**Hand-over after the visit to the university mechatronics lab**

The lab studies drives for very small machines. It wants a miniature wheeled robot, run on a tether, as a test and demonstration vehicle. It needs ten a year.

What they asked for:
- Four wheels, driving straight forward and back. No steering, sensors or payload.
- It runs in a covered test channel: at most 16 mm long without its wires, 12 mm wide and 8.5 mm high.
- Mass under 0.75 g, wires not counted.
- At least 5 mm/s on the level.
- It climbs a tilting board, faced with fine abrasive paper, at up to 45 degrees.
- It stays where it is on that slope when the supply is switched off.
- Students will hold a wheel or push the robot with a finger while it runs. Nothing may break.
- Runs last a few minutes, indoors, dry, at room temperature.

Power comes from the lab's own bench set, which stays: two amplifier channels, each 120 V peak to peak and 50 mA rms, up to 1 MHz. The tether must be thin enough not to steer or hold back so light a robot.

Our side is an ordinary precision-instrument firm. We have lathes, mills, grinders, spark erosion, gear hobbing, laser cutting, presses, small moulding machines, several kinds of printer, coil winding and a microscope bench. Our suppliers cover miniature gears, gearheads, motors, bearings, springs, ceramics, castings, plating and fine wire.

**Design reasoning**

## What the slope asks for

I size for 0.66 g, which weighs 6.47 mN. At 45 degrees the pull is 6.47 × sin 45° = 4.57 mN. On tyres of 4.2 mm diameter that is 4.57 × 2.1 = 9.6 µNm for all wheels together. Torque is therefore easy. Grip is hard: even with the whole weight on driven wheels, friction must reach tan 45° = 1.0.

At 5 mm/s the wheels turn at only 23 rpm, so the motor needs a large reduction in very little length.

## Choosing the layout

I estimate the centre of mass 1.5 mm ahead of the rear axle and 2.4 mm above the floor, because the motor and its cap hang out behind.

| Choice | Alternative | Why it loses |
|---|---|---|
| Ultrasonic motor | Electromagnetic micromotor at about 20,000 rpm | For the same wheel speed it needs about 800:1, so two more planetary stages of 1.1 mm each. Even with no cap and a motor of equal length, the robot would be 14.0 + 2 × 1.1 = 16.2 mm long. |
| Motor and reducer lengthwise | Across, between a left and a right wheel | The unit is 11.2 mm long. Even a 12 mm wide robot has only 8.7 mm between its tyres. |
| All wheels driven | One axle driven | Motor first at 45°, the front wheels carry (1.5 + 2.4)/6.7 = 58 % of the load. Front drive needs friction 1.7 and rear drive 2.4. |
| Separate rear axles | One through axle | The 2 mm reducer lies at axle height and fills its path. Raised above the axle, it no longer meets the front axle for a bevel pair. |
| Three idling gears to the rear | One large idler, level with the axles | It would need a tip radius of 2.75 mm at an axle height of 2.1 mm, so it would hit the floor. |

## A motor that is its own brake

A 2 mm phosphor bronze cube carries four piezo plates. Two voltages a quarter period apart send a wave round its 1.4 mm bore. The rotor's cone and a sliding contact piece sit in the two mouths and are dragged round.

The spring presses with 0.16 N. At a friction of 0.3 the rotor's cone gives 0.3 × 0.16 × 0.7 / sin 45° ≈ 48 µNm. I expect about 12 µNm more from the contact piece through the spring, which has no key. With the supply off, the same friction holds the wheels.

Each channel feeds two plates and a lead, about 180 pF. At 534 kHz that takes 42.4 V × 2π × 534 kHz × 180 pF = 26 mA rms.

## From 1,960 rpm to a walking pace

Three 4:1 planetary stages and a 12/10 bevel pair give 64 × 1.2 = 76.8:1. At 1,960 rpm the wheels turn at 25.5 rpm, or 5.6 mm/s. For the same pace with two stages, the rotor would have to run at about 490 rpm, far down from its free 4,500 rpm and hard to hold steady.

The reducer has module 0.04 teeth, so it is a bought, closed unit. It is rated at 0.4 mNm and peaks at 1 mNm. At 85 % bevel efficiency the front axle gets 0.41 and 1.02 mNm, against the 9.6 µNm needed.

## Driving round the reducer

Five spur gears of module 0.2 lie against the left wall: 8, 16, 16, 11 and 8 teeth. Four meshes return the same speed and direction to the left rear wheel. The 11-tooth gear sits high, at z 3.58, so that its shaft crosses above the reducer with 0.17 mm to spare. A second 11-tooth gear on that shaft drives the right rear wheel.

This arch sets the height. The upper idler reaches z 7.0, and the hood over it ends at 7.3 mm.

## Tyres as overload clutches

The tyres are stretched by 0.1 mm over silicone grease between a flange and a bead, and not glued. Stretched by 0.2 mm, each would slip at about 0.13 mNm. With all four wheels held, the reducer would then give 0.52/(1.2 × 0.85) = 0.51 mNm. That is above its continuous rating, and students won't hold wheels only briefly.

Each tyre must therefore slip below 0.08 mNm. This is a fifth under 0.4 × 1.2 × 0.85 / 4 = 0.10 mNm, because friction in the spur gears loads the reducer too. The tyre's grip on its hub goes with the stretch, so I expect 0.13 × 0.1/0.2 = 0.065 mNm. All four then pass 0.26 mNm, a quarter of the axle's peak, and the reducer gives 0.26/(1.2 × 0.85) = 0.25 mNm. If both rear tyres slip, the spur teeth carry 0.13 mNm / 0.8 mm = 0.16 N.

## Pieces at ten a year

At this volume, of the pieces we make ourselves, only the rubber tyre earns a mould.

| Pieces | Material | Process and what it asks |
|---|---|---|
| Body | Resin | Printed on its rear face. Bores, gear case and thrust faces are then cut to size. |
| Axles, bridge shaft, idler pins | Stainless steel 303 | Turned; axles and shaft ground to 0.62 mm for bores of 0.65. |
| Hubs | ABS | Turned in one holding, flat broached. A cross hole lets chips out and glue in. |
| Tyres | Natural rubber | Pressed in a two-part mould, parted at the inner shoulder. |
| Rotor, contact piece, end ring | Stainless steel 303 | Turned; cone and guiding diameters in one holding. |
| Stator | Phosphor bronze | Bored, then milled square. |
| Preload spring | Stainless steel 304 | Coiled, with closed ends. |
| Adapter ring | Aluminium 7075-T6 | Turned in one holding. |
| Stator holder | Polycarbonate | Turned, milled and broached; it insulates. Whether it stands the stator's warmth hangs on the sum for the cap. |
| Motor cap | Resin | Printed on its tail. The land that seats it is then cut to size. |
| Spur gears | Acetal; 303 for the three pinions | Bought; finer than our hobs. |
| Bevel pair | PEEK pinion, nickel silver gear | Bought with D bores. |
| Reducer, piezo plates, polyimide film | As supplied | Bought. |

An aluminium body would weigh about 0.28 g against 0.12 g in resin, and take the robot to 0.8 g.

## Five hair-thin wires

One enamelled wire of 0.05 mm goes to each plate and one to the cube as the earthed return. The lower solder dot sits forward on its plate, away from the foot of a ramp.

The plates' outer faces are bare and carry 42.4 V rms beside the earthed cube, which could burn the fingertip of a student who pushed there. A resin cap with 0.3 mm walls therefore covers the motor's top, sides and tail. Its inside lies 2.0 mm from the axis, where the plates' corners reach 1.79 mm, and 0.2 mm behind the end ring. It weighs 14.5 mm³ × 1.15 mg/mm³ = 17 mg. Two slots in its tail, open below, let the wires out on either side of the end ring. The warmth that the cap keeps in has still to be worked out.

Below, the solder clears the floor by only 2.1 − 1 − 0.6 − 0.18 = 0.32 mm, so what the polyimide film leaves bare there gets two thin coats of insulating lacquer instead. The model that follows lacks the change to the rear axle asked for below. That change and the sum for the cap's warmth hold up its release.

## Assembly under the microscope

1. Press the bridge shaft into its right-hand gear through wall and bracket. Fit the rear axles from inside, then the left pinion and the hubs.
2. Build the motor: plates, wires, film and lacquer below, rotor, contact piece, spring and end ring.
3. Fit adapter ring and holder on the reducer. Turn the rotor until its flat enters the input sun, then glue the cube.
4. Slide this unit in from behind until the adapter's sleeve stops on the body. That fixes the bevel pinion's depth with nothing to set. Glue it through the tunnel.
5. Fit bevel pinion, axle gear, front axle, spur pinion, idlers, front hubs and tyres.
6. Lower the cap over the motor, with the wires in its slots, and glue it to adapter ring and holder.
7. Oil the journals and gears; keep the motor's cones dry.

Tyres can be changed. The motor is glued in, so a failed one means rebuilding the unit.

## Verdict on each target

| Target | Verdict |
|---|---|
| 16 × 12 × 8.5 mm | Met by the model: 14.5 × 10.0 × 7.3 mm. To be checked again with the moved rear axle |
| Under 0.75 g | Met by the model: 0.66 g. Whether the moved rear axle adds less than the 0.09 g left is to be worked out |
| 5 mm/s on the level | Met by calculation: 5.6 mm/s at 1,960 rpm |
| 45° slope, nose first | Missed on four wheels: it rears at atan(1.5/2.4) = 32° and leans on the film under its motor. The rear axle must move back by more than 2.4 − 1.5 = 0.9 mm, since its wheels draw the centre of mass back too; how far, and how gears and motor mount then fit, has to be worked out |
| 45° slope, motor first | To be tested: torque is ample, but friction must exceed 1.0 |
| Holds with supply off | Drive met: the slope puts 9.6/76.8 = 0.125 µNm on a rotor held by 48. Grip to be tested, nose up only with the moved rear axle |
| Survives held wheels and pushing | To be tested: with all four wheels held, the tyres should slip with the reducer at 0.25 mNm, of 0.4 continuous |
| Bench supply | Met by calculation: 26 mA rms into plates and lead at 120 V peak to peak, and an estimated 30 at most with the motor's vibration, of 50 |
| Tether doesn't steer | To be tested |
| Four wheels, straight drive | Four wheels met, all geared to turn alike, and backward by inverting one channel; how straight it runs is to be tested |
| Runs of a few minutes | To be tested with the cap on: the stator warms up and the cones run dry |
| Ten a year | Met: one simple mould, stock gears |

These weak spots stay open:
- The overhung motor touches where a ramp of more than about 7° meets the floor. It then slides on a polyimide film or, where the ramp is steeper than about 23°, on the lower edge of the cap's tail, which keeps the ramp off the turning end ring. On abrasive paper the film can wear through to the live plate, and the drag can stop the climb. The lab must say whether the robot has to drive on to the tilted board from the floor; if so, the motor must overhang less or sit higher.
- The tyres' slip torque is an estimate. It is to be measured on the first mouldings; if a tyre holds beyond 0.08 mNm, the mould needs a thicker core.
- The gears are open to dust, and oil on the cones would cost torque. The slope tests must show whether grit from the paper calls for a cover under the gear case.

design.py (build123d, millimetres) builds the pieces and their assembly, and ends with product, the parts list, where each made piece names the folder of its shop programs. Its other words: bodies: what moves as one, the first standing still; joins: how the copies of a body hold; joints: a tree, each at 0 in the pose drawn; couples: gears, screws, belts and cables; rolls: how it runs on the floor; cables: drawn only; order: each copy with the way it comes from, and how far; show: about six seconds of the product at work; along: threaded on before the wire is fixed; in_place: wound, tied or threaded where it sits; yearly: how many are made in a year; spec: the ratings, loads, sizes and flows of such a product; drives: what moves each axis; unit: two parts of one bought reducer or screw; tolerances: datums, sizes and fits that matter, by piece. Part 1 of 2:

FILE: design.py
"""Tethered four-wheel microrobot, driven on all wheels by an ultrasonic motor, a 64:1 planetary reducer, a bevel pair and spur gears."""
import math

from build123d import *


# Running gear. x points forward from the middle of the wheelbase.
WHEELBASE, WIDTH = 6.7, 10.0
TYRE_D, TYRE_W, TYRE_Y = 4.2, 1.6, 3.35
TYRE_OUTER_R, TYRE_INNER_R = 0.8, 0.2
TYRE_STRETCH = 0.1  # the bore is moulded so much smaller than its seat
AXLE_Z = TYRE_D / 2
FRONT_X, REAR_X = WHEELBASE / 2, -WHEELBASE / 2
END_PLAY = 0.03  # each side
THRUST_PLAY = 0.02  # at the faces that keep the bevel gears in mesh
RUNNING_PLAY = 0.03  # on the diameter
GLUE_PLAY = 0.03  # on the diameter
PILOT_PLAY = 0.02  # in the glued seats that line the motor up with the reducer
LEAD_IN = 0.05
SETTING = 0.25  # hubs slide so far either way before they are glued, which takes up the scatter of the printed walls

# Body: two side walls, joined by a saddle round the reducer and by a keel.
WALL_IN, WALL_OUT = 1.55, 2.7
WALL_T = WALL_OUT - WALL_IN
WALL_EDGE_R, CASE_EDGE_R = 0.25, 0.15  # right wall, left wall
BODY_REAR, BODY_FRONT, BODY_BOTTOM, BODY_TOP = -4.35, 4.6, 0.85, 7.0
RAIL_TOP, CORNER_R = 3.4, 0.35
SEAM_X, SEAM_W, SEAM_DEPTH = -1.7, 1.2, 0.12
NOTCH_W, NOTCH_DEPTH = 0.5, 0.6
ARCH_W, ARCH_TOP, ARCH_DEPTH = 0.9, 4.0, 0.6
LUG_R, LUG_Z, LUG_HOLE, LUG_RING_D, LUG_RING_DEPTH = 1.6, 5.2, 0.5, 1.3, 0.1
HOOD_TOP, HOOD_R, HOOD_END, HOOD_FOOT, HOOD_LEAN = 7.3, 1.0, 0.6, 1.8, 12  # the left lug, which covers the top of its gear
HOOD_HEEL = 6.6  # where the hood ends over the notch
SADDLE_REAR, SADDLE_FRONT, SADDLE_TOP = SEAM_X + ARCH_W / 2, 1.1, 3.6
KEEL_BOTTOM, KEEL_TOP, CRADLE_D, CRADLE_FRONT = 0.35, 1.0, 2.75, -2.9
TUNNEL_TOP = 2.9
CASE_Y, CASE_GAP = 2.4, 0.08  # floor of the gear case in the left wall, and the room round the teeth
BAY_Y, BAY_GAP = 1.85, 0.15  # room in the right wall for pinion and bridge gear
STUB_FACE, STUB_FACE_FRONT = 1.6, -2.7  # the head of the left rear axle runs here
BRACKET_OUT, BRACKET_IN, BOSS_D = 1.3, 0.7, 1.3  # the bridge's right-hand bearing stands on the saddle

# Spur gears in the left wall: front pinion, lower idler, upper idler on the lug's hole, bridge gear, rear pinion.
# They are stock instrument gears, finer than the shop's hobs.
# The reducer lies between the rear wheels, so each has its own axle; the bridge shaft crosses it to drive the right one
SPUR_MODULE, IDLER_TEETH, SPUR_PRESSURE_ANGLE = 0.2, 16, 25
SPUR_TEETH, BRIDGE_TEETH, SPUR_THINNING = 8, 11, 0.025
SPUR_W, THRUST_BOSS_D, THRUST_BOSS_T = 0.35, 1.0, 0.05
SPUR_LENGTH = THRUST_BOSS_T + SPUR_W
AXLE_TURN = -60  # how the front axle's flats stand, from forward
SPUR_Y, BAY_FACE, BRIDGE_FACE = CASE_Y + END_PLAY, BAY_Y - END_PLAY, BRACKET_OUT + END_PLAY
SPUR_PINION_BORE, BRIDGE_GEAR_BORE = 0.61, 0.6  # pressed on their shafts
SPUR_PINION_BAND = 0.004  # the most that the bore may be over size, so that every pinion grips its ground axle
IDLER_BORE, IDLER_BOSS_D, IDLER_LENGTH = 0.8, 1.2, 0.6
IDLER_JOURNAL = IDLER_LENGTH + 2 * END_PLAY
PIN_HEAD_D, PIN_HEAD_T, PIN_SPIGOT, PIN_SOCKET, PIN_BOSS_Y = 1.0, 0.15, 0.7, 0.8, 1.15

# Axles and hubs. The journals' play comes off the shafts.
AXLE_BORE, SEAT_BORE = 0.65, 0.85
AXLE_D, SEAT_D = AXLE_BORE - RUNNING_PLAY, SEAT_BORE - RUNNING_PLAY
FLAT_DEPTH, SEAT_FLAT_DEPTH = 0.1, 0.08
HUB_Y = SPUR_Y + SPUR_LENGTH
AXLE_BOSS_Y = HUB_Y - END_PLAY  # the right hubs run on bosses of the wall; the left ones lie against their pinions
SEAT_START, SEAT_END = 0.5, CASE_Y - END_PLAY  # the gear seat of the front axle passes through the left-hand rail
HUB_GRIP = 1.1  # length of axle in a hub
AXLE_END = HUB_Y + HUB_GRIP
STUB_JOURNAL = HUB_Y - BAY_FACE
STUB_HEAD_D, STUB_HEAD_T, STUB_HEAD_Y = 1.1, 0.15, STUB_FACE - END_PLAY
BRIDGE_ENDS = (-BRIDGE_FACE - SPUR_LENGTH, HUB_Y)
HUB_LENGTH, HUB_CHAMFER = WIDTH / 2 - HUB_Y, 0.1
HUB_BEAD_D, HUB_BEAD_T = 1.8, 0.2
HUB_FLANGE_D, HUB_FLANGE_T = 3.6, 0.25
TYRE_AT = TYRE_Y - HUB_Y  # from the hub's thrust face
HUB_FLANGE_AT = TYRE_AT - HUB_FLANGE_T
HUB_SEAT_D = 1.6  # the tyre turns between flange and bead if it is overloaded
HUB_BOSS_D = 1.0  # under the roots of the pinion beside it, clear of the mating teeth
BROACH_PILOT, CROSS_HOLE_D, CROSS_HOLE_AT = 0.4, 0.7, 1.45  # the socket ends in a cross hole, which lets chips out and glue in

# Straight bevel gears from a maker of instrument gears, both drawn from their common apex.
BEVEL_MODULE, PINION_TEETH, GEAR_TEETH, BEVEL_PRESSURE_ANGLE, BEVEL_THINNING = 0.2, 10, 12, 25, 0.03
BEVEL_RATIO = GEAR_TEETH / PINION_TEETH
CONE_DISTANCE = BEVEL_MODULE * math.hypot(PINION_TEETH, GEAR_TEETH) / 2
PINION_CONE = math.degrees(math.atan2(PINION_TEETH, GEAR_TEETH))
GEAR_CONE = 90 - PINION_CONE
PINION_TOE, PINION_BOSS_D = 0.7, 1.5
GEAR_TOE, GEAR_BOSS_D = 0.65, 1.9
GEAR_BACK = WALL_IN - THRUST_PLAY  # the gear's boss runs on the left rail

# Reducer: a unit from a maker of micro gearheads, who moulds its gears in metallic glass to 2 microns.
# Three stages of 4:1 in a fixed ring, with four planets each
REDUCER_D, HOUSING_LENGTH, REDUCER_LENGTH = 2.0, 5.9, 7.0
MICRO_MODULE, SUN_TEETH, PLANETS, MICRO_PRESSURE_ANGLE, MICRO_BACKLASH = 0.04, 12, 4, 25, 0.004
RING_TEETH = 3 * SUN_TEETH
STAGE_RATIO = 1 + RING_TEETH // SUN_TEETH
PLANET_ORBIT = MICRO_MODULE * SUN_TEETH
PLANET_LENGTHS = (0.6, 0.6, 1.4)
PLANET_PIN_D, PLANET_BORE = 0.2, 0.23
CARRIER_D, CARRIER_T, STAGE_GAP = 1.3, 0.4, 0.05
HOUSING_BORE, RING_START, SLEEVE_LENGTH = 1.6, 0.75, 1.0
WASHER_T, WASHER_BORE = 0.2, 0.75
SUN_HUB_D, SUN_SOCKET = 0.65, 0.6
OUTPUT_D, OUTPUT_BORE, OUTPUT_FLAT_DEPTH, OUTPUT_COLLAR_D = 0.5, 0.53, 0.08, 0.8
REDUCER_X = BODY_REAR
PINION_BACK = FRONT_X - REDUCER_X - HOUSING_LENGTH - THRUST_PLAY  # the pinion's boss runs on the output sleeve
# Along the reducer: where the planets of each stage begin, and the disc of their carrier.
PLANET_AT = [RING_START + STAGE_GAP + sum(length + CARRIER_T + 2 * STAGE_GAP for length in PLANET_LENGTHS[:k]) for k in range(3)]
CARRIER_AT = [at + length + STAGE_GAP for at, length in zip(PLANET_AT, PLANET_LENGTHS)]

# Ultrasonic motor. The plates raise a travelling wave round the bore, which drags the two cones round by friction.
CUBE = 2.0
STATOR_BORE, MOUTH = 1.4, 0.05
STATOR_X = -6.0
PLATE_W, PLATE_T = 1.6, 0.6
SOLDER_D, SOLDER_H, SOLDER_BACK = 0.7, 0.18, 0.3
BOTTOM_SOLDER_AHEAD = 0.55  # near the rear axle, where the foot of a ramp can't reach it
SKID_T, SKID_LENGTH, SKID_FLAP = 0.05, 1.1, 0.4  # an insulating film round the rear edge of the bottom plate
RETURN_DOT_D, RETURN_DOT_H = 0.35, 0.12
CONE_D, CONE_TIP_D, CONE_LAND = 1.7, 1.3, 0.15  # the 90 degree cones of rotor and contact piece
BARREL_LENGTH = 1.35
SHAFT_D, SHAFT_LENGTH, SHAFT_FLAT_DEPTH, SHAFT_FLAT_LENGTH = 0.35, 0.9, 0.12, 0.65
COUPLING_PLAY = 0.05  # the shaft floats dry in the input sun, and drives it by its flat
CONTACT_BORE, CONTACT_PLAY, END_RING_BORE = 0.65, 0.05, 0.5
STEM_D, TAIL_D = CONTACT_BORE - CONTACT_PLAY, END_RING_BORE - GLUE_PLAY
CONTACT_NOSE_D, CONTACT_NOSE = 1.1, 0.25
SPRING_D, SPRING_WIRE, SPRING_COILS, SPRING_FITTED, SPRING_FREE = 0.9, 0.1, 4, 0.95, 1.32  # 0.16 N, with which the motor gives 60 uNm
END_RING_D, END_RING_T = 1.1, 0.35
CONE_SEAT = CUBE / 2 + (CONE_D - STATOR_BORE) / 2 - MOUTH  # from the stator's middle to the rim of a seated cone
CONE_HEIGHT = (CONE_D - CONE_TIP_D) / 2
SPRING_SEAT = CONE_SEAT + CONE_LAND
END_RING_SEAT = SPRING_SEAT + SPRING_FITTED

# Motor mount: a flanged sleeve whose lip stops on the reducer's end, and an insulating holder that takes the cube by its corners.
ADAPTER_D, ADAPTER_T = 3.5, 0.4
FLANGE_GAP = 0.15  # the flange stands off the body, clear of the right rear pinion's teeth
ADAPTER_FLANGE_T = ADAPTER_T - FLANGE_GAP
ADAPTER_SLEEVE = CRADLE_FRONT - REDUCER_X  # the sleeve stops on the end of its cradle
ADAPTER_SLEEVE_D, ADAPTER_LIP_BORE = 2.65, 1.6
ADAPTER_RECESS_D, HOLDER_SPIGOT = 2.3, 0.2
ADAPTER_RECESS = HOLDER_SPIGOT + PILOT_PLAY
REDUCER_SEAT = REDUCER_D + PILOT_PLAY
HOLDER_D, CLAW_LENGTH, CLAW_R = 3.5, 0.9, 0.15
HOLDER_BORE, CLAW_SQUARE, CLAW_MOUTH_D = 1.85, CUBE + PILOT_PLAY, 3.0
PLATE_CLEARANCE, WINDOW_IN, WINDOW_R = 0.1, 0.75, 0.5  # four windows leave the plates free to vibrate
WINDOW_W = PLATE_W + 2 * PLATE_CLEARANCE
ADAPTER_X = BODY_REAR - ADAPTER_T
HOLDER_X = ADAPTER_X + HOLDER_SPIGOT
HOLDER_T = HOLDER_X - STATOR_X - CUBE / 2

# Motor cap: an insulating hood over the live plates, open below. Its land sits on the rims of adapter and holder.
CAP_R, CAP_WALL, CAP_SKIRT = 2.0, 0.3, 0.8  # inner radius, and how far the sides reach below the axis
CAP_GAP = 0.2  # behind the turning end ring
CAP_SLOT_Y, CAP_SLOT_W, CAP_SLOT_TOP = 1.1, 0.6, 0.5  # the wires leave on either side of the end ring
CAP_FRONT = ADAPTER_X + ADAPTER_FLANGE_T
CAP_LAND = CAP_FRONT - STATOR_X - CUBE / 2 - PLATE_CLEARANCE
CAP_LENGTH = CAP_FRONT - STATOR_X + END_RING_SEAT + END_RING_T + CAP_GAP + CAP_WALL

# Tether: the way of each enamelled wire, from the motor toward the bench supply.
WIRE_D = 0.05
PLATE_WIRES = (
    ((-7.2, 0.2, 3.8), (-8.1, 0.95, 3), (-8.9, 1.1, 2.3), (-10.8, 0.8, 2), (-13.4, 0.4, 1.8), (-16.7, 1.3, 1.1), (-21.2, 2.4, 0.6), (-25.6, 4.2, 0.3), (-28.7, 5.9, 0.2)),
    ((-7.3, -1.75, 2.05), (-8.9, -1.1, 1.8), (-11.2, -1.4, 1.7), (-14.6, -2.2, 1.4), (-17.4, -2.6, 0.9), (-21.2, -2.5, 0.5), (-25.6, -1.2, 0.3), (-28.7, 0.8, 0.2)),
    ((-5.6, 0.9, 0.4), (-6.4, 1.3, 0.8), (-7.4, 1.1, 0.9), (-8.9, 1.1, 1.5), (-10.8, 0, 0.5), (-13.5, 0, 0.2), (-17.9, 0.6, 0.2), (-23.4, 1, 0.2), (-28.7, 2.2, 0.2)),
    ((-7.3, 1.7, 1.6), (-8.9, 1.1, 1.8), (-10.8, -0.4, 1.2), (-12.1, 0.2, 1.4), (-14.5, 0.6, 1.2), (-19, 0.5, 0.8), (-23.4, 1.3, 0.4), (-26.3, 2.1, 0.3), (-28.7, 3.4, 0.2)),
)
RETURN_WIRE = ((-8, -1.05, 2.7), (-8.9, -1.1, 2.3), (-10.8, -0.7, 1.6), (-12.1, -0.1, 1.6), (-14.5, 0.4, 1.3), (-19, 0.3, 0.9), (-23.4, 1, 0.5), (-26.3, 1.9, 0.4), (-28.7, 3.2, 0.2))
RETURN_PAD = 0.8  # from the axis, on a corner of the cube's rear face

# Output. The rotor runs free at 4500 rpm; tuned to about 534 kHz it turns at 1960 rpm, which is 5.6 mm/s through 76.8:1
ROTOR_RPM, TOTAL_RATIO = 1960, STAGE_RATIO**3 * BEVEL_RATIO
REDUCER_RATED, REDUCER_PEAK, BEVEL_EFFICIENCY = 0.0004, 0.001, 0.85  # N m; the reducer's own friction stalls the motor at the peak

BASE = (Align.CENTER, Align.CENTER, Align.MIN)


def polar(radius, angle):
    return radius * math.cos(math.radians(angle)), radius * math.sin(math.radians(angle))


def direction(start, end):
    """The angle of the line from one (x, z) to another."""
    return math.degrees(math.atan2(end[1] - start[1], end[0] - start[0]))


def tip_radius(teeth):
    return SPUR_MODULE * (teeth + 2) / 2


def link_axis(axle, teeth):
    """Where a gear of so many teeth meshes with both an axle's pinion and the upper idler."""
    near, far, span = SPUR_MODULE * (teeth + SPUR_TEETH) / 2, SPUR_MODULE * (teeth + IDLER_TEETH) / 2, math.dist(axle, LUG_AXIS)
    x, z = polar(near, direction(axle, LUG_AXIS) + math.degrees(math.acos((near**2 + span**2 - far**2) / (2 * near * span))))
    return axle[0] + x, axle[1] + z


FRONT_AXIS, REAR_AXIS, LUG_AXIS = (FRONT_X, AXLE_Z), (REAR_X, AXLE_Z), (0, LUG_Z)
IDLER_AXIS, BRIDGE_AXIS = link_axis(FRONT_AXIS, IDLER_TEETH), link_axis(REAR_AXIS, BRIDGE_TEETH)
TRAIN = ((FRONT_AXIS, SPUR_TEETH), (IDLER_AXIS, IDLER_TEETH), (LUG_AXIS, IDLER_TEETH), (BRIDGE_AXIS, BRIDGE_TEETH), (REAR_AXIS, SPUR_TEETH))


def across(axis, y, facing):
    """The mouth of a cross hole."""
    return Plane((axis[0], y, axis[1]), z_dir=(0, facing, 0))


def half_section(points):
    """Half the section of a round piece, from (r, z) points."""
    with BuildSketch(Plane.XZ, mode=Mode.PRIVATE) as section:
        with BuildLine():
            Polyline(*points, close=True)
        make_face()
    return section.sketch


def d_hole(shaft_d, flat_depth, play=GLUE_PLAY):
    """The hole for a shaft with a flat toward +x."""
    with BuildSketch(mode=Mode.PRIVATE) as hole:
        Circle((shaft_d + play) / 2)
        with Locations(((shaft_d + play) / 2 - flat_depth, 0)):
            Rectangle(shaft_d, 2 * shaft_d, align=(Align.MIN, Align.CENTER), mode=Mode.SUBTRACT)
    return hole.sketch


def cut_flat(shaft_d, depth, start, end):
    """A flat toward +x on the shaft that is being built."""
    with Locations((shaft_d / 2 - depth, 0, (start + end) / 2)):
        Box(shaft_d, shaft_d, abs(end - start), align=(Align.MIN, Align.CENTER, Align.CENTER), mode=Mode.SUBTRACT)


def involute(module, teeth, pressure_angle, thinning, addendum=1, dedendum=1.25):
    """One flank from root to tip, as (radius, angle from the middle of the tooth). Its last three points lie on the involute."""
    pitch_r, pressure = module * teeth / 2, math.radians(pressure_angle)
    base_r = pitch_r * math.cos(pressure)
    root_r, tip_r = pitch_r - module * dedendum, pitch_r + module * addendum
    thickness = module * math.pi / 2 - thinning

    def half_angle(radius):
        roll = math.acos(min(1, base_r / radius))
        return math.degrees(thickness / (2 * pitch_r) + math.tan(pressure) - pressure - math.tan(roll) + roll)

    start_r = max(root_r, base_r)
    return [(r, half_angle(r)) for r in sorted({root_r, start_r, (start_r + tip_r) / 2, tip_r})]


def toothed(teeth, flank, first_tooth=0):
    """Outline of a gear with that flank; first_tooth is the angle of a tooth from +x."""
    step = 360 / teeth
    with BuildSketch(mode=Mode.PRIVATE) as outline:
        with BuildLine():
            for middle in (first_tooth + k * step for k in range(teeth)):
                rising, falling = ([polar(r, middle + side * angle) for r, angle in flank] for side in (-1, 1))
                for points in (rising, falling):
                    ThreePointArc(*points[-3:])
                    if len(points) > 3:
                        Line(*points[:2])
                Line(rising[-1], falling[-1])
                Line(falling[0], polar(flank[0][0], middle + step - flank[0][1]))
        make_face()
    return outline.sketch


def micro_gear():
    """A sun or planet of the reducer."""
    return toothed(SUN_TEETH, involute(MICRO_MODULE, SUN_TEETH, MICRO_PRESSURE_ANGLE, MICRO_BACKLASH))


def rail_and_tower(lug_foot, lug_top):
    """The outline that both walls share, from the foot of the lug round to its rear corner."""
    notch_rear, notch_front, notch_floor = SEAM_X - NOTCH_W / 2, SEAM_X + NOTCH_W / 2, BODY_TOP - NOTCH_DEPTH
    return [
        (lug_foot, RAIL_TOP), (BODY_FRONT, RAIL_TOP), (BODY_FRONT, BODY_BOTTOM), (BODY_REAR, BODY_BOTTOM), (BODY_REAR, BODY_TOP),
        (notch_rear, BODY_TOP), (notch_rear, notch_floor), (notch_front, notch_floor), (notch_front, lug_top),
    ]


def outer_corners(wall):
    """The front corners of the rail, and the top corners of tower and lug."""
    return [v for v in wall.vertices() if v.X > FRONT_X or v.X < -LUG_HOLE and v.Y > BODY_TOP - NOTCH_DEPTH / 2]


def make_body():
    lug_middle = BODY_TOP - LUG_R
    lug_foot = (SADDLE_FRONT, lug_middle - math.sqrt(LUG_R**2 - SADDLE_FRONT**2))
    hood_corner = (HOOD_FOOT - (HOOD_TOP - RAIL_TOP) * math.tan(math.radians(HOOD_LEAN)), HOOD_TOP)
    bay_r = tip_radius(BRIDGE_TEETH) + BAY_GAP
    with BuildPart() as body:
        # Right wall: tower, notch, round lug and rail.
        with BuildSketch(Plane.XZ.offset(WALL_IN)) as wall:
            with BuildLine():
                Polyline(lug_foot, *rail_and_tower(SADDLE_FRONT, BODY_TOP), (0, BODY_TOP))
                ThreePointArc((0, BODY_TOP), (LUG_R, lug_middle), lug_foot)
            make_face()
            fillet(outer_corners(wall), CORNER_R)
        extrude(amount=WALL_T)
        fillet(body.faces().sort_by(Axis.Y)[0].edges().filter_by(lambda e: e.center().Z > BODY_BOTTOM + CORNER_R / 2), WALL_EDGE_R)
        # Seam: a shallow wave between tower and lug.
        with BuildSketch(Plane((SEAM_X, -WALL_OUT, 0))):
            with BuildLine():
                Spline((-SEAM_W / 2, 0), (0, SEAM_DEPTH), (SEAM_W / 2, 0), tangents=((1, 0), (1, 0)))
                Polyline((SEAM_W / 2, 0), (0, -SEAM_W), (-SEAM_W / 2, 0))
            make_face()
        extrude(amount=BODY_TOP, mode=Mode.SUBTRACT)
        # Thrust bosses of the right hubs.
        with BuildSketch(Plane.XZ.offset(WALL_OUT)):
            with Locations(FRONT_AXIS, REAR_AXIS):
                Circle(BOSS_D / 2)
        extrude(amount=AXLE_BOSS_Y - WALL_OUT)
        # Left wall, whose lug is the hood of the upper idler.
        with BuildSketch(Plane.XZ.offset(-WALL_OUT)) as wall:
            with BuildLine():
                Polyline(*rail_and_tower(HOOD_FOOT, HOOD_TOP), hood_corner, close=True)
            make_face()
            fillet(outer_corners(wall), CORNER_R)
            fillet(wall.vertices().sort_by_distance(hood_corner)[0], HOOD_R)
        extrude(amount=WALL_T)
        fillet(body.faces().sort_by(Axis.Y)[-1].edges().filter_by(lambda e: e.center().Z > BODY_BOTTOM + CORNER_R / 2), CASE_EDGE_R)
        # Gear case: open below, and at the front of the lug, where the teeth stand out.
        with BuildSketch(Plane.XZ.offset(-CASE_Y)):
            Rectangle(2 * WHEELBASE, AXLE_Z + tip_radius(SPUR_TEETH) + CASE_GAP, align=(Align.CENTER, Align.MIN))
            Polygon(*[axis for axis, _ in TRAIN[1:]], align=None)
            for axis, teeth in TRAIN[1:-1]:
                with Locations(axis):
                    Circle(tip_radius(teeth) + CASE_GAP)
            with Locations((HOOD_END, 0)):
                Rectangle(HOOD_FOOT - HOOD_END, HOOD_TOP, align=(Align.MIN, Align.MIN))
            with Locations((SEAM_X - NOTCH_W / 2, 0)):
                Rectangle(2 * NOTCH_W, HOOD_HEEL, align=(Align.MIN, Align.MIN))
        extrude(amount=-WALL_T, mode=Mode.SUBTRACT)
        # Keel and saddle.
        with BuildSketch(Plane.YZ.offset(BODY_REAR)):
            with Locations((0, KEEL_BOTTOM)):
                keel = Rectangle(2 * CASE_Y, KEEL_TOP - KEEL_BOTTOM, align=(Align.CENTER, Align.MIN))
            fillet(keel.vertices().group_by(Axis.Y)[0], CORNER_R)
        extrude(amount=SADDLE_FRONT - BODY_REAR)
        with Locations((SADDLE_REAR, 0, KEEL_TOP)):
            Box(SADDLE_FRONT - SADDLE_REAR, 2 * WALL_IN, SADDLE_TOP - KEEL_TOP, align=(Align.MIN, Align.CENTER, Align.MIN))
        # Arch under the seam, and the tunnel behind it through which the reducer is glued.
        with BuildSketch(Plane.XZ.offset(WALL_OUT)):
            with Locations((SEAM_X, 0)):
                SlotOverall(2 * ARCH_TOP, ARCH_W, rotation=90)
        extrude(amount=-ARCH_DEPTH, mode=Mode.SUBTRACT)
        with Locations((SEAM_X, WALL_IN, 0)):
            Box(ARCH_W, WALL_IN + WALL_OUT, TUNNEL_TOP, align=(Align.CENTER, Align.MAX, Align.MIN), mode=Mode.SUBTRACT)
        # Bracket of the bridge, and a boss behind the lower idler's pin.
        with BuildSketch(Plane.XZ.offset(BRACKET_IN)):
            SlotCenterPoint((BRIDGE_AXIS[0] / 2, BRIDGE_AXIS[1]), BRIDGE_AXIS, BOSS_D)
        extrude(amount=BRACKET_OUT - BRACKET_IN)
        with BuildSketch(Plane.XZ.offset(-WALL_IN)):
            with Locations(IDLER_AXIS):
                Circle(BOSS_D / 2)
        extrude(amount=WALL_IN - PIN_BOSS_Y)
        # Bay in the right wall for pinion and bridge gear, thrust faces of the rear axles, and the cradle of the adapter's sleeve.
        with BuildSketch(Plane.XZ.offset(BRACKET_OUT)):
            with Locations(BRIDGE_AXIS):
                Circle(bay_r)
            with Locations((BODY_REAR, KEEL_TOP)):
                Rectangle(SEAM_X - BODY_REAR, BRIDGE_AXIS[1] + bay_r - KEEL_TOP, align=(Align.MIN, Align.MIN))
        extrude(amount=BAY_Y - BRACKET_OUT, mode=Mode.SUBTRACT)
        with Locations((BODY_REAR, 0, KEEL_TOP)):
            Box(STUB_FACE_FRONT - BODY_REAR, STUB_FACE, TUNNEL_TOP - KEEL_TOP, align=Align.MIN, mode=Mode.SUBTRACT)
        with Locations(Plane((BODY_REAR, 0, AXLE_Z), z_dir=(-1, 0, 0))):
            Hole(CRADLE_D / 2, CRADLE_FRONT - BODY_REAR)
        # Seat of the reducer, and the bores of axles and bridge.
        with Locations(Plane((SADDLE_REAR, 0, AXLE_Z), z_dir=(-1, 0, 0))):
            CounterSinkHole(REDUCER_SEAT / 2, REDUCER_SEAT / 2 + 2 * LEAD_IN, SADDLE_FRONT - SADDLE_REAR, 90)
        for axis, y, bore, depth in (
            (FRONT_AXIS, -AXLE_BOSS_Y, AXLE_BORE, AXLE_BOSS_Y - WALL_IN), (REAR_AXIS, -AXLE_BOSS_Y, AXLE_BORE, AXLE_BOSS_Y - WALL_IN),
            (FRONT_AXIS, CASE_Y, SEAT_BORE, CASE_Y - WALL_IN), (REAR_AXIS, CASE_Y, AXLE_BORE, CASE_Y - WALL_IN),
            (BRIDGE_AXIS, CASE_Y, AXLE_BORE, CASE_Y + BRACKET_OUT), (IDLER_AXIS, CASE_Y, LUG_HOLE, PIN_SOCKET), (LUG_AXIS, CASE_Y, LUG_HOLE, PIN_SOCKET),
        ):
            with Locations(across(axis, y, math.copysign(1, y))):
                CounterSinkHole(bore / 2, bore / 2 + LEAD_IN, depth, 90)
        # Cross hole of the lugs, with a shallow ring round its mouths. It carries the upper idler's pin, which is pushed out through the right lug.
        for y, facing in ((-WALL_OUT, -1), (-WALL_IN, 1), (WALL_IN, -1)):
            with Locations(across(LUG_AXIS, y, facing)):
                CounterBoreHole(LUG_HOLE / 2, LUG_RING_D / 2, LUG_RING_DEPTH, WALL_T)
    return body.part


def make_hub():
    with BuildPart() as hub:
        Cylinder(HUB_BOSS_D / 2, HUB_FLANGE_AT, align=BASE)
        with Locations((0, 0, HUB_FLANGE_AT)):
            Cylinder(HUB_FLANGE_D / 2, HUB_FLANGE_T, align=BASE)
            Cylinder(HUB_SEAT_D / 2, HUB_LENGTH - HUB_FLANGE_AT, align=BASE)
        chamfer(hub.edges().filter_by(GeomType.CIRCLE).group_by(SortBy.RADIUS)[-1].sort_by(Axis.Z)[0], LEAD_IN)
        with Locations((0, 0, HUB_LENGTH - HUB_BEAD_T)):
            Cylinder(HUB_BEAD_D / 2, HUB_BEAD_T, align=BASE)
        chamfer(hub.edges().sort_by(Axis.Z)[-1], HUB_CHAMFER)
        # Socket: a round mouth, then the flat.
        with Locations(Plane((0, 0, 0), z_dir=(0, 0, -1))):
            CounterSinkHole(AXLE_BORE / 2, AXLE_BORE / 2 + LEAD_IN, SETTING, 90)
        extrude(d_hole(AXLE_D, FLAT_DEPTH), amount=CROSS_HOLE_AT, mode=Mode.SUBTRACT)
        with Locations(Plane.YZ * Pos(Y=CROSS_HOLE_AT)):
            Cylinder(CROSS_HOLE_D / 2, HUB_BEAD_D, mode=Mode.SUBTRACT)
    return hub.part


def spur_gear(teeth, bore, boss_d=THRUST_BOSS_D, length=SPUR_LENGTH):
    """Boss and teeth, with the thrust face at z = 0."""
    with BuildPart() as gear:
        Cylinder(boss_d / 2, length, align=BASE)
        with BuildSketch(Plane.XY.offset(THRUST_BOSS_T)):
            add(toothed(teeth, involute(SPUR_MODULE, teeth, SPUR_PRESSURE_ANGLE, SPUR_THINNING)))
        extrude(amount=SPUR_W)
        Hole(bore / 2)
    return gear.part


def make_spur_pinion():
    return spur_gear(SPUR_TEETH, SPUR_PINION_BORE)


def make_bridge_gear():
    return spur_gear(BRIDGE_TEETH, BRIDGE_GEAR_BORE)


def make_idler_gear():
    return spur_gear(IDLER_TEETH, IDLER_BORE, IDLER_BOSS_D, IDLER_LENGTH)


def make_idler_pin():
    with BuildPart() as pin:
        Cylinder((IDLER_BORE - RUNNING_PLAY) / 2, IDLER_JOURNAL, align=BASE)
        with Locations((0, 0, -PIN_SPIGOT)):
            Cylinder((LUG_HOLE - PILOT_PLAY) / 2, PIN_SPIGOT, align=BASE)
        chamfer(pin.edges().sort_by(Axis.Z)[0], LEAD_IN)
        with Locations((0, 0, IDLER_JOURNAL)):
            Cylinder(PIN_HEAD_D / 2, PIN_HEAD_T, align=BASE)
    return pin.part


def make_bridge_shaft():
    right, left = BRIDGE_ENDS
    with BuildPart() as shaft:
        with Locations((0, 0, right)):
            Cylinder(AXLE_D / 2, left - right, align=BASE)
        chamfer(shaft.edges().filter_by(GeomType.CIRCLE), LEAD_IN)
    return shaft.part


def make_tyre():
    with BuildPart() as tyre:
        Cylinder(TYRE_D / 2, TYRE_W, align=BASE)
        fillet(tyre.edges().filter_by(GeomType.CIRCLE).sort_by(Axis.Z)[0], TYRE_INNER_R)
        fillet(tyre.edges().filter_by(GeomType.CIRCLE).sort_by(Axis.Z)[-1], TYRE_OUTER_R)
        Cylinder((HUB_SEAT_D - TYRE_STRETCH) / 2, TYRE_W, align=BASE, mode=Mode.SUBTRACT)
        with Locations((0, 0, HUB_LENGTH - HUB_BEAD_T - TYRE_AT)):
            Cylinder(HUB_BEAD_D / 2, HUB_BEAD_T, align=BASE, mode=Mode.SUBTRACT)
    return tyre.part


def make_front_axle():
    with BuildPart() as axle:
        Cylinder(AXLE_D / 2, 2 * AXLE_END)
        chamfer(axle.edges().filter_by(GeomType.CIRCLE), LEAD_IN)
        with Locations((0, 0, SEAT_START)):
            Cylinder(SEAT_D / 2, SEAT_END - SEAT_START, align=BASE)
        chamfer(axle.edges().filter_by(GeomType.CIRCLE).group_by(SortBy.RADIUS)[-1], LEAD_IN)
        cut_flat(SEAT_D, SEAT_FLAT_DEPTH, SEAT_START, GEAR_BACK)
        for side in (-1, 1):
            cut_flat(AXLE_D, FLAT_DEPTH, side * HUB_Y, side * AXLE_END)
    return axle.part


def make_stub_axle():
    """The right rear axle, with its pinion inside the wall."""
    with BuildPart() as stub:
        with Locations((0, 0, -SPUR_LENGTH)):
            Cylinder(AXLE_D / 2, SPUR_LENGTH + STUB_JOURNAL + HUB_GRIP, align=BASE)
        chamfer(stub.edges().filter_by(GeomType.CIRCLE), LEAD_IN)
        cut_flat(AXLE_D, FLAT_DEPTH, STUB_JOURNAL, STUB_JOURNAL + HUB_GRIP)
    return stub.part


def make_headed_axle():
    """The left rear axle, with its head inside the wall and its pinion in the gear case."""
    with BuildPart() as stub:
        Cylinder(AXLE_D / 2, AXLE_END - STUB_HEAD_Y, align=BASE)
        chamfer(stub.edges().sort_by(Axis.Z)[-1], LEAD_IN)
        with Locations((0, 0, -STUB_HEAD_T)):
            Cylinder(STUB_HEAD_D / 2, STUB_HEAD_T, align=BASE)
        cut_flat(AXLE_D, FLAT_DEPTH, HUB_Y - STUB_HEAD_Y, AXLE_END - STUB_HEAD_Y)
    return stub.part


def bevel_gear(teeth, pitch_cone, toe, back, boss_d, first_tooth):
    """Involute teeth on the back cone, which run straight to the apex."""
    cos, sin = polar(1, pitch_cone)
    back_apex = CONE_DISTANCE / cos
    flank = involute(BEVEL_MODULE, teeth / cos, BEVEL_PRESSURE_ANGLE, BEVEL_THINNING)
    blank = [(0, toe), ((back_apex - toe) * cos / sin, toe), (boss_d / 2, back_apex - boss_d / 2 * sin / cos), (boss_d / 2, back), (0, back)]
    with BuildPart(mode=Mode.PRIVATE) as gear:
        for z in (toe / 2, back + toe):
            with BuildSketch(Plane.XY.offset(z)):
                add(toothed(teeth, [(z * r * cos / (back_apex - r * sin), angle / cos) for r, angle in flank], first_tooth))
        loft(ruled=True)
        revolve(half_section(blank), Axis.Z, mode=Mode.INTERSECT)
    return gear.part


def make_axle_gear():
    with BuildPart() as gear:
        add(bevel_gear(GEAR_TEETH, GEAR_CONE, GEAR_TOE, GEAR_BACK, GEAR_BOSS_D, 180 / GEAR_TEETH))
        extrude(d_hole(SEAT_D, SEAT_FLAT_DEPTH), amount=GEAR_BACK, mode=Mode.SUBTRACT)
    return gear.part


def make_pinion():
    with BuildPart() as pinion:
        add(bevel_gear(PINION_TEETH, PINION_CONE, PINION_TOE, PINION_BACK, PINION_BOSS_D, 180 / PINION_TEETH))
        extrude(d_hole(OUTPUT_D, OUTPUT_FLAT_DEPTH, PILOT_PLAY), amount=PINION_BACK, mode=Mode.SUBTRACT)
    return pinion.part


def make_stator():
    with BuildPart() as stator:
        Box(CUBE, CUBE, CUBE)
        Hole(STATOR_BORE / 2)
        chamfer(stator.edges().filter_by(GeomType.CIRCLE), MOUTH)
    return stator.part


def make_piezo_plate():
    with BuildPart() as plate:
        Box(CUBE, PLATE_W, PLATE_T, align=BASE)
    return plate.part


def make_skid_film():
    with BuildPart() as film:
        with Locations((-CUBE / 2 - SKID_T, 0, PLATE_T + SKID_T)):
            Box(SKID_LENGTH, PLATE_W, SKID_FLAP, align=(Align.MIN, Align.CENTER, Align.MAX))
        fillet(film.edges().filter_by(Axis.Y).group_by(Axis.X)[0].sort_by(Axis.Z)[-1], SKID_T)
        Box(CUBE, PLATE_W, PLATE_T, align=BASE, mode=Mode.SUBTRACT)
    return film.part


def dome(diameter, height):
    radius = (diameter**2 / 4 + height**2) / (2 * height)
    with BuildPart() as dot:
        with Locations((0, 0, height - radius)):
            Sphere(radius)
        split(bisect_by=Plane.XY)
    return dot.part


def make_solder_dot():
    return dome(SOLDER_D, SOLDER_H)


def make_return_dot():
    return dome(RETURN_DOT_D, RETURN_DOT_H)


def rotor_outline():
    """(r, z) from the tail to the output shaft, about the middle of the stator."""
    tail, cone_tip, collar = -END_RING_SEAT - END_RING_T, CONE_SEAT - CONE_HEIGHT, CONE_SEAT + CONE_LAND
    return [
        (TAIL_D / 2 - LEAD_IN, tail), (TAIL_D / 2, tail + LEAD_IN), (TAIL_D / 2, -END_RING_SEAT),
        (STEM_D / 2, -END_RING_SEAT), (STEM_D / 2, cone_tip - BARREL_LENGTH),
        (CONE_TIP_D / 2 - LEAD_IN, cone_tip - BARREL_LENGTH), (CONE_TIP_D / 2, cone_tip - BARREL_LENGTH + LEAD_IN), (CONE_TIP_D / 2, cone_tip),
        (CONE_D / 2, CONE_SEAT), (CONE_D / 2, collar), (SHAFT_D / 2, collar),
        (SHAFT_D / 2, collar + SHAFT_LENGTH - LEAD_IN), (SHAFT_D / 2 - LEAD_IN, collar + SHAFT_LENGTH),
    ]


def make_rotor():
    outline = rotor_outline()
    with BuildPart() as rotor:
        revolve(half_section([(0, outline[0][1]), *outline, (0, outline[-1][1])]), Axis.Z)
        cut_flat(SHAFT_D, SHAFT_FLAT_DEPTH, outline[-1][1] - SHAFT_FLAT_LENGTH, outline[-1][1])
    return rotor.part


def contact_outline():
    """(r, z) from the nose to the spring's seat, which is z = 0."""
    cone_tip = CONE_LAND + CONE_HEIGHT
    return [(CONTACT_NOSE_D / 2, cone_tip + CONTACT_NOSE), (CONE_TIP_D / 2, cone_tip), (CONE_D / 2, CONE_LAND), (CONE_D / 2, 0)]


def make_contact_piece():
    outline = contact_outline()
    with BuildPart() as contact:
        revolve(half_section([(0, outline[0][1]), *outline, (0, 0)]), Axis.Z)
        Hole(CONTACT_BORE / 2)
    return contact.part


def make_preload_spring():
    with BuildPart() as spring:
        Cylinder(SPRING_D / 2, SPRING_FITTED, align=BASE)
        Hole(SPRING_D / 2 - SPRING_WIRE)
    return spring.part


def make_end_ring():
    with BuildPart() as ring:
        Cylinder(END_RING_D / 2, END_RING_T, align=BASE)
        Hole(END_RING_BORE / 2)
    return ring.part


def make_adapter_ring():
    with BuildPart() as ring:
        Cylinder(ADAPTER_D / 2, ADAPTER_FLANGE_T, align=BASE)
        Cylinder(ADAPTER_SLEEVE_D / 2, ADAPTER_T + ADAPTER_SLEEVE, align=BASE)
        Hole(ADAPTER_LIP_BORE / 2)
        with Locations((0, 0, ADAPTER_T + ADAPTER_SLEEVE)):
            CounterSinkHole(REDUCER_SEAT / 2, REDUCER_SEAT / 2 + LEAD_IN, ADAPTER_SLEEVE, 90)
        Cylinder(ADAPTER_RECESS_D / 2, ADAPTER_RECESS, align=BASE, mode=Mode.SUBTRACT)
    return ring.part


def make_stator_holder():
    with BuildPart() as holder:
        Cylinder((ADAPTER_RECESS_D - PILOT_PLAY) / 2, HOLDER_SPIGOT, align=BASE)
        chamfer(holder.edges().sort_by(Axis.Z)[0], LEAD_IN)
        with Locations((0, 0, HOLDER_SPIGOT)):
            Cylinder(HOLDER_D / 2, HOLDER_T + CLAW_LENGTH - HOLDER_SPIGOT, align=BASE)
        fillet(holder.edges().sort_by(Axis.Z)[-1], CLAW_R)
        with Locations((0, 0, HOLDER_T + CLAW_LENGTH)):
            CounterSinkHole(HOLDER_BORE / 2, CLAW_MOUTH_D / 2, counter_sink_angle=90)
        # Two slots leave four claws, whose inner corners are cut square for the cube.
        with BuildSketch(Plane.XY.offset(HOLDER_T)):
            with PolarLocations(0, 2, angular_range=180):
                Rectangle(2 * HOLDER_D, WINDOW_W)
            Rectangle(CLAW_SQUARE, CLAW_SQUARE)
        extrude(amount=CLAW_LENGTH, mode=Mode.SUBTRACT)
        with BuildSketch(Plane.XY.offset(HOLDER_T - PLATE_CLEARANCE)):
            with PolarLocations(WINDOW_IN, 4):
                RectangleRounded(HOLDER_D, WINDOW_W, WINDOW_R, align=(Align.MIN, Align.CENTER))
        extrude(amount=PLATE_CLEARANCE, mode=Mode.SUBTRACT)
    return holder.part


def make_motor_cap():
    """The hood, with its round top toward +x and its tail at the far end of z."""
    with BuildPart() as cap:
        for radius, start, end, mode in (
            (CAP_R + CAP_WALL, 0, CAP_LENGTH, Mode.ADD),
            ((HOLDER_D + GLUE_PLAY) / 2, 0, CAP_LAND, Mode.SUBTRACT),
            (CAP_R, CAP_LAND, CAP_LENGTH - CAP_WALL, Mode.SUBTRACT),
        ):
            with BuildSketch(Plane.XY.offset(start)):
                Circle(radius)
                Rectangle(2 * CAP_R, 2 * radius, align=(Align.MAX, Align.CENTER))
            extrude(amount=end - start, mode=mode)
        with Locations((-CAP_SKIRT, 0, 0)):
            Box(4 * CAP_R, 4 * CAP_R, CAP_LENGTH, align=(Align.MAX, Align.CENTER, Align.MIN), mode=Mode.SUBTRACT)
        with Locations((CAP_SLOT_TOP, -CAP_SLOT_Y, CAP_LENGTH), (CAP_SLOT_TOP, CAP_SLOT_Y, CAP_LENGTH)):
            Box(2 * CAP_R, CAP_SLOT_W, CAP_WALL, align=(Align.MAX, Align.CENTER, Align.MAX), mode=Mode.SUBTRACT)
    return cap.part


def make_ring_housing():
    with BuildPart() as housing:
        Cylinder(REDUCER_D / 2, HOUSING_LENGTH, align=BASE)
        chamfer(housing.edges().filter_by(GeomType.CIRCLE), LEAD_IN)
        Cylinder(HOUSING_BORE / 2, RING_START, align=BASE, mode=Mode.SUBTRACT)
        with Locations((0, 0, HOUSING_LENGTH - SLEEVE_LENGTH)):
            Cylinder(HOUSING_BORE / 2, SLEEVE_LENGTH, align=BASE, mode=Mode.SUBTRACT)
        gaps = involute(MICRO_MODULE, RING_TEETH, MICRO_PRESSURE_ANGLE, -MICRO_BACKLASH, addendum=1.2, dedendum=1)
        extrude(toothed(RING_TEETH, gaps, 180 / RING_TEETH), amount=HOUSING_LENGTH, mode=Mode.SUBTRACT)
    return housing.part


def make_retaining_washer():
    with BuildPart() as washer:
        Cylinder(HOUSING_BORE / 2, WASHER_T, align=BASE)
        Hole(WASHER_BORE / 2)
    return washer.part


def make_output_sleeve():
    with BuildPart() as sleeve:
        Cylinder(HOUSING_BORE / 2, SLEEVE_LENGTH, align=BASE)
        Hole(OUTPUT_BORE / 2)
    return sleeve.part


def make_input_sun():
    with BuildPart() as sun:
        extrude(micro_gear(), amount=RING_START + STAGE_GAP + PLANET_LENGTHS[0])
        Cylinder(SUN_HUB_D / 2, RING_START, align=BASE)
        extrude(d_hole(SHAFT_D, SHAFT_FLAT_DEPTH, COUPLING_PLAY), amount=SUN_SOCKET, mode=Mode.SUBTRACT)
        mouth = (SHAFT_D + COUPLING_PLAY) / 2 + LEAD_IN
        Cone(mouth, 0, mouth, align=BASE, mode=Mode.SUBTRACT)
    return sun.part


def planet(length):
    with BuildPart() as wheel:
        extrude(micro_gear(), amount=length)
        Hole(PLANET_BORE / 2)
    return wheel.part


def make_short_planet():
    return planet(PLANET_LENGTHS[0])


def make_long_planet():
    return planet(PLANET_LENGTHS[-1])


def carrier(stage):
    """Disc and pins, in one piece with the next sun or with the output shaft."""
    with BuildPart() as part:
        Cylinder(CARRIER_D / 2, CARRIER_T, align=BASE)
        with BuildSketch():
            with PolarLocations(PLANET_ORBIT, PLANETS):
                Circle(PLANET_PIN_D / 2)
        extrude(amount=-PLANET_LENGTHS[stage] - STAGE_GAP)
        if stage < 2:
            extrude(micro_gear(), amount=CARRIER_T + STAGE_GAP + PLANET_LENGTHS[stage + 1])
        else:
            Cylinder(OUTPUT_COLLAR_D / 2, CARRIER_T + STAGE_GAP - THRUST_PLAY, align=BASE)
            Cylinder(OUTPUT_D / 2, REDUCER_LENGTH - CARRIER_AT[stage], align=BASE)
            cut_flat(OUTPUT_D, OUTPUT_FLAT_DEPTH, HOUSING_LENGTH + THRUST_PLAY - CARRIER_AT[stage], REDUCER_LENGTH - CARRIER_AT[stage])
    return part.part


def make_first_carrier():
    return carrier(0)


def make_second_carrier():
    return carrier(1)


def make_output_carrier():
    return carrier(2)


def on_drive(x, forward=1):
    """A place on the axis of motor and reducer, with the piece's z pointing forward or back."""
    return Location((x, 0, AXLE_Z), (0, 90 * forward, 0))


def on_axle(axis, side, y, turn=0):
    """A place on a cross axis, with the piece's z pointing to that side and its x turned up from forward."""
    return Location((axis[0], side * y, axis[1]), (-90 * side, 0, -side * turn))


def meshing(turn, teeth, mate_teeth, toward):
    """How a gear stands when it meshes with one that stands at turn, and lies in the direction toward from it."""
    return toward + 180 + (180 - (turn - toward) * teeth) / mate_teeth


def planet_places(stage):
    return [on_drive(REDUCER_X + PLANET_AT[stage]) * place * Rot(Z=180 / SUN_TEETH) for place in PolarLocations(PLANET_ORBIT, PLANETS)]


def train_turns():
    """How each gear of the train stands, from the front pinion on."""
    turns = [AXLE_TURN]
    for (axis, teeth), (mate_axis, mate_teeth) in zip(TRAIN, TRAIN[1:]):
        turns.append(meshing(turns[-1], teeth, mate_teeth, direction(axis, mate_axis)))
    return turns

FRONT_TURN, IDLER_TURN, LUG_TURN, BRIDGE_TURN, REAR_TURN = train_turns()
AXLES = ((FRONT_AXIS, FRONT_TURN), (REAR_AXIS, REAR_TURN))
IDLERS = ((IDLER_AXIS, IDLER_TURN), (LUG_AXIS, LUG_TURN))
PLATE_PLACES = [Location((STATOR_X, 0, AXLE_Z), (90 * k, 0, 0)) * Pos(Z=CUBE / 2) for k in range(4)]  # top, right, bottom, left
SOLDER_PLACES = [place * Pos(x, 0, PLATE_T) for place, x in zip(PLATE_PLACES, (-SOLDER_BACK, -SOLDER_BACK, BOTTOM_SOLDER_AHEAD, -SOLDER_BACK))]
RETURN_PLACE = Pos(0, -RETURN_PAD, RETURN_PAD) * on_drive(STATOR_X - CUBE / 2, -1)

if __name__ == "__main__":
    hub, tyre, spur_pinion, bridge_gear = make_hub(), make_tyre(), make_spur_pinion(), make_bridge_gear()
    idler_gear, idler_pin = make_idler_gear(), make_idler_pin()
    piezo_plate, solder_dot = make_piezo_plate(), make_solder_dot()
    short_planet, long_planet = make_short_planet(), make_long_planet()
    assembly = Compound(children=[
        Location() * make_body(),  # Body-1
        on_axle(FRONT_AXIS, 1, 0, FRONT_TURN) * make_front_axle(),  # Front axle-1
        on_axle(FRONT_AXIS, 1, 0, FRONT_TURN) * make_axle_gear(),  # Axle gear-1
        on_axle(REAR_AXIS, -1, BAY_FACE, REAR_TURN) * make_stub_axle(),  # Stub axle-1
        on_axle(REAR_AXIS, 1, STUB_HEAD_Y, REAR_TURN) * make_headed_axle(),  # Headed axle-1
        *[on_axle(axis, 1, y, turn) * spur_pinion for (axis, turn), y in zip((*AXLES, AXLES[1]), (SPUR_Y, SPUR_Y, -BAY_FACE))],  # Spur pinion
        *[on_axle(axis, side, HUB_Y, turn) * hub for axis, turn in AXLES for side in (-1, 1)],  # Hub
        *[on_axle(axis, side, TYRE_Y) * tyre for axis, _ in AXLES for side in (-1, 1)],  # Tyre
        *[on_axle(axis, 1, SPUR_Y, turn) * idler_gear for axis, turn in IDLERS],  # Idler gear
        *[on_axle(axis, 1, CASE_Y) * idler_pin for axis, _ in IDLERS],  # Idler pin
        *[on_axle(BRIDGE_AXIS, side, y, BRIDGE_TURN) * bridge_gear for side, y in ((-1, BRIDGE_FACE), (1, SPUR_Y))],  # Bridge gear
        on_axle(BRIDGE_AXIS, 1, 0) * make_bridge_shaft(),  # Bridge shaft-1
        on_drive(FRONT_X, -1) * Rot(Z=180) * make_pinion(),  # Pinion-1
        on_drive(REDUCER_X) * make_ring_housing(),  # Ring housing-1
        on_drive(REDUCER_X + RING_START - WASHER_T) * make_retaining_washer(),  # Retaining washer-1
        on_drive(REDUCER_X + HOUSING_LENGTH - SLEEVE_LENGTH) * make_output_sleeve(),  # Output sleeve-1
        on_drive(REDUCER_X) * make_input_sun(),  # Input sun-1
        *[place * short_planet for stage in (0, 1) for place in planet_places(stage)],  # Short planet
        *[place * long_planet for place in planet_places(2)],  # Long planet
        on_drive(REDUCER_X + CARRIER_AT[0]) * make_first_carrier(),  # First carrier-1
        on_drive(REDUCER_X + CARRIER_AT[1]) * make_second_carrier(),  # Second carrier-1
        on_drive(REDUCER_X + CARRIER_AT[2]) * make_output_carrier(),  # Output carrier-1
        on_drive(ADAPTER_X) * make_adapter_ring(),  # Adapter ring-1
        on_drive(HOLDER_X, -1) * make_stator_holder(),  # Stator holder-1
        on_drive(CAP_FRONT, -1) * make_motor_cap(),  # Motor cap-1
        on_drive(STATOR_X) * make_stator(),  # Stator-1
        *[place * piezo_plate for place in PLATE_PLACES],  # Piezo plate
        *[place * solder_dot for place in SOLDER_PLACES],  # Solder dot
        PLATE_PLACES[2] * make_skid_film(),  # Skid film-1
        RETURN_PLACE * make_return_dot(),  # Return dot-1
        on_drive(STATOR_X) * make_rotor(),  # Rotor-1
        on_drive(STATOR_X - SPRING_SEAT) * make_contact_piece(),  # Contact piece-1
        on_drive(STATOR_X - END_RING_SEAT) * make_preload_spring(),  # Preload spring-1
        on_drive(STATOR_X - END_RING_SEAT, -1) * make_end_ring(),  # End ring-1
    ])

FORWARD, BACK, LEFT, RIGHT, UP = [1, 0, 0], [-1, 0, 0], [0, 1, 0], [0, -1, 0], [0, 0, 1]
REDUCER = "micro planetary reducer, 2 mm, 64:1, 1 mNm"
STAINLESS = "stainless steel 303"
CARRIERS = (("first carrier", "First carrier-1"), ("second carrier", "Second carrier-1"), ("reducer output", "Output carrier-1"))
PLANET_COPIES = [f"Short planet-{k + 1}" for k in range(2 * PLANETS)] + [f"Long planet-{k + 1}" for k in range(PLANETS)]
PLANET_AXES = [(f"planet {stage + 1}{'abcd'[k]}", CARRIERS[stage], PLANET_COPIES[stage * PLANETS + k], place.position) for stage in range(3) for k, place in enumerate(planet_places(stage))]
GEAR_STACK = [*[copy for stage in (2, 1, 0) for copy in (CARRIERS[stage][1], *PLANET_COPIES[stage * PLANETS:(stage + 1) * PLANETS])], "Retaining washer-1", "Input sun-1"]


def reducer_part(material, finish, grams):
    return {"bought": REDUCER, "material": material, "finish": finish, "grams": grams}


def wire(pad, way):
    points = [pad, *map(Vector, way)]
    headings = [(points[min(k + 1, len(points) - 1)] - points[max(k - 1, 0)]).normalized() for k in range(len(points))]
    return {"d": WIRE_D, "finish": "copper", "through": [["frame", list(point), list(heading)] for point, heading in zip(points, headings)]}


def hinge(name, at, axis, on="frame"):
    return {"name": name, "type": "hinge", "on": on, "moves": name, "at": list(at), "axis": axis}


product = {
    "name": "Wheeled microrobot with a geared ultrasonic motor",
    "yearly": 10,
    "pieces": {
        "Body": {"folder": "body", "material": "resin", "finish": "#f1eeea plastic"},
        "Hub": {"folder": "hub", "material": "ABS", "finish": "#e2e5ee plastic"},
        "Idler gear": {"bought": "spur gear, module 0.2, 16 teeth, with boss, bore 0.8", "material": "acetal (POM)", "finish": "#f1eeea plastic", "grams": 0.0037},
        "Idler pin": {"folder": "idler_pin", "material": STAINLESS, "finish": "stainless steel"},
        "Bridge shaft": {"folder": "bridge_shaft", "material": STAINLESS, "finish": "stainless steel"},
        "Bridge gear": {"bought": "spur gear, module 0.2, 11 teeth, bore 0.6", "material": "acetal (POM)", "finish": "#f1eeea plastic", "grams": 0.0016},
        "Spur pinion": {"bought": f"spur pinion, module 0.2, 8 teeth, bore {SPUR_PINION_BORE} +{SPUR_PINION_BAND}/0", "material": STAINLESS, "finish": "stainless steel", "grams": 0.0044},
        "Tyre": {"folder": "tyre", "material": "rubber NR", "finish": "black rubber"},
        "Front axle": {"folder": "front_axle", "material": STAINLESS, "finish": "stainless steel"},
        "Stub axle": {"folder": "stub_axle", "material": STAINLESS, "finish": "stainless steel"},
        "Headed axle": {"folder": "headed_axle", "material": STAINLESS, "finish": "stainless steel"},
        "Axle gear": {"bought": "straight bevel gear, module 0.2, 12 teeth, for 1.2:1, with boss and D bore", "material": "nickel silver", "finish": "nickel", "grams": 0.019},
        "Pinion": {"bought": "straight bevel pinion, module 0.2, 10 teeth, for 1.2:1, with boss and D bore", "material": "PEEK", "finish": "#e6dcd8 plastic", "grams": 0.0024},
        "Adapter ring": {"folder": "adapter_ring", "material": "aluminium 7075-T6", "finish": "aluminium"},
        "Stator holder": {"folder": "stator_holder", "material": "PC", "finish": "#eef0f6 plastic"},
        "Motor cap": {"folder": "motor_cap", "material": "resin", "finish": "#f1eeea plastic"},
        "Stator": {"folder": "stator", "material": "phosphor bronze", "finish": "bronze"},
        "Rotor": {"folder": "rotor", "material": STAINLESS, "finish": "stainless steel"},
        "Contact piece": {"folder": "contact_piece", "material": STAINLESS, "finish": "stainless steel"},
        "Preload spring": {"folder": "preload_spring", "material": "stainless steel 304", "finish": "stainless steel"},
        "End ring": {"folder": "end_ring", "material": STAINLESS, "finish": "stainless steel"},
        "Piezo plate": {"bought": "hard PZT plate 2 x 1.6 x 0.6, silvered and poled, 120 V peak to peak", "material": "ceramic", "finish": "silver", "grams": 0.015},
        "Skid film": {"bought": "self-adhesive polyimide tape, 0.05 thick", "material": "polyimide", "finish": "#b9772a plastic", "grams": 0.0002},
        "Solder dot": {"bought": "low-melting solder Sn42Bi58", "material": "solder", "finish": "tin", "grams": 0.0003},
        "Return dot": {"bought": "low-melting solder Sn42Bi58", "material": "solder", "finish": "tin", "grams": 0.00006},
        "Ring housing": reducer_part("stainless steel", "stainless steel", 0.065),
        "Retaining washer": reducer_part("stainless steel", "stainless steel", 0.0025),
        "Output sleeve": reducer_part("phosphor bronze", "bronze", 0.016),
        "Input sun": reducer_part("metallic glass", "nickel", 0.002),
        "Short planet": reducer_part("metallic glass", "nickel", 0.0005),
        "Long planet": reducer_part("metallic glass", "nickel", 0.0012),
        "First carrier": reducer_part("metallic glass", "nickel", 0.005),
        "Second carrier": reducer_part("metallic glass", "nickel", 0.006),
        "Output carrier": reducer_part("metallic glass", "nickel", 0.0075),
    },
    "bodies": {
        "frame": ["Body-1"],
        "front axle": ["Front axle-1", "Axle gear-1", "Spur pinion-1", "Hub-1", "Hub-2", "Tyre-1", "Tyre-2"],
        "lower idler": ["Idler gear-1"],
        "upper idler": ["Idler gear-2"],
        "bridge": ["Bridge shaft-1", "Bridge gear-1", "Bridge gear-2"],
        "left rear wheel": ["Headed axle-1", "Spur pinion-2", "Hub-4", "Tyre-4"],
        "right rear wheel": ["Stub axle-1", "Spur pinion-3", "Hub-3", "Tyre-3"],
        # The rotor's own cone gives 48 uNm. Contact piece and spring have no key: the spring's friction passes on 12 uNm more
        "rotor": ["Rotor-1", "Contact piece-1", "Preload spring-1", "End ring-1", "Input sun-1"],
        "first carrier": ["First carrier-1"],
        "second carrier": ["Second carrier-1"],
        "reducer output": ["Output carrier-1", "Pinion-1"],
        **{name: [copy] for name, _, copy, _ in PLANET_AXES},
    },
    "joins": [
        # Silver epoxy makes the cube the plates' common electrode. The top and right plates have their plus side out,
        # the bottom and left ones on the cube: one plate of a pair grows while the other shrinks, as three crests need.
        *[[f"Piezo plate-{k}", "Stator-1", "glue"] for k in range(1, 5)],
        *[[f"Solder dot-{k}", f"Piezo plate-{k}", "solder"] for k in range(1, 5)],
        ["Return dot-1", "Stator-1", "solder"],
        ["Skid film-1", "Piezo plate-3", "glue"],
        ["Stator-1", "Stator holder-1", "glue"],
        ["Stator holder-1", "Adapter ring-1", "glue"],
        ["Adapter ring-1", "Ring housing-1", "glue"],
        ["Ring housing-1", "Body-1", "glue"],  # one drop of epoxy in the tunnel
        *[["Motor cap-1", seat, "glue"] for seat in ("Adapter ring-1", "Stator holder-1")],
        ["End ring-1", "Rotor-1", "glue"],
        ["Pinion-1", "Output carrier-1", "glue"],
        ["Axle gear-1", "Front axle-1", "glue"],
        *[[f"Idler pin-{k}", "Body-1", "glue"] for k in (1, 2)],
        *[[f"Spur pinion-{k + 1}", axle, "press"] for k, axle in enumerate(("Front axle-1", "Headed axle-1", "Stub axle-1"))],
        *[[f"Bridge gear-{k}", "Bridge shaft-1", "press"] for k in (1, 2)],
        *[[f"Hub-{k + 1}", axle, "glue"] for k, axle in enumerate(("Front axle-1", "Front axle-1", "Stub axle-1", "Headed axle-1"))],
        # The tyres are stretched on over a film of silicone grease, and are the overload clutch. Each should slip at about 0.065 mNm,
        # over six times what a slope of 45 degrees asks of all four; together they pass about a quarter of the drive's peak.
        *[[f"Tyre-{k}", f"Hub-{k}", "press"] for k in range(1, 5)],
    ],
    "joints": [
        hinge("front axle", (FRONT_X, 0, AXLE_Z), LEFT),
        hinge("right rear wheel", (REAR_X, -WALL_OUT, AXLE_Z), LEFT),
        hinge("left rear wheel", (REAR_X, WALL_OUT, AXLE_Z), LEFT),
        *[hinge(name, (x, CASE_Y, z), LEFT) for name, (x, z) in (("lower idler", IDLER_AXIS), ("upper idler", LUG_AXIS), ("bridge", BRIDGE_AXIS))],
        hinge("rotor", (STATOR_X, 0, AXLE_Z), FORWARD),
        *[hinge(name, (REDUCER_X + at, 0, AXLE_Z), FORWARD) for (name, _), at in zip(CARRIERS, CARRIER_AT)],
        *[hinge(name, at, FORWARD, on) for name, (on, _), _, at in PLANET_AXES],
    ],
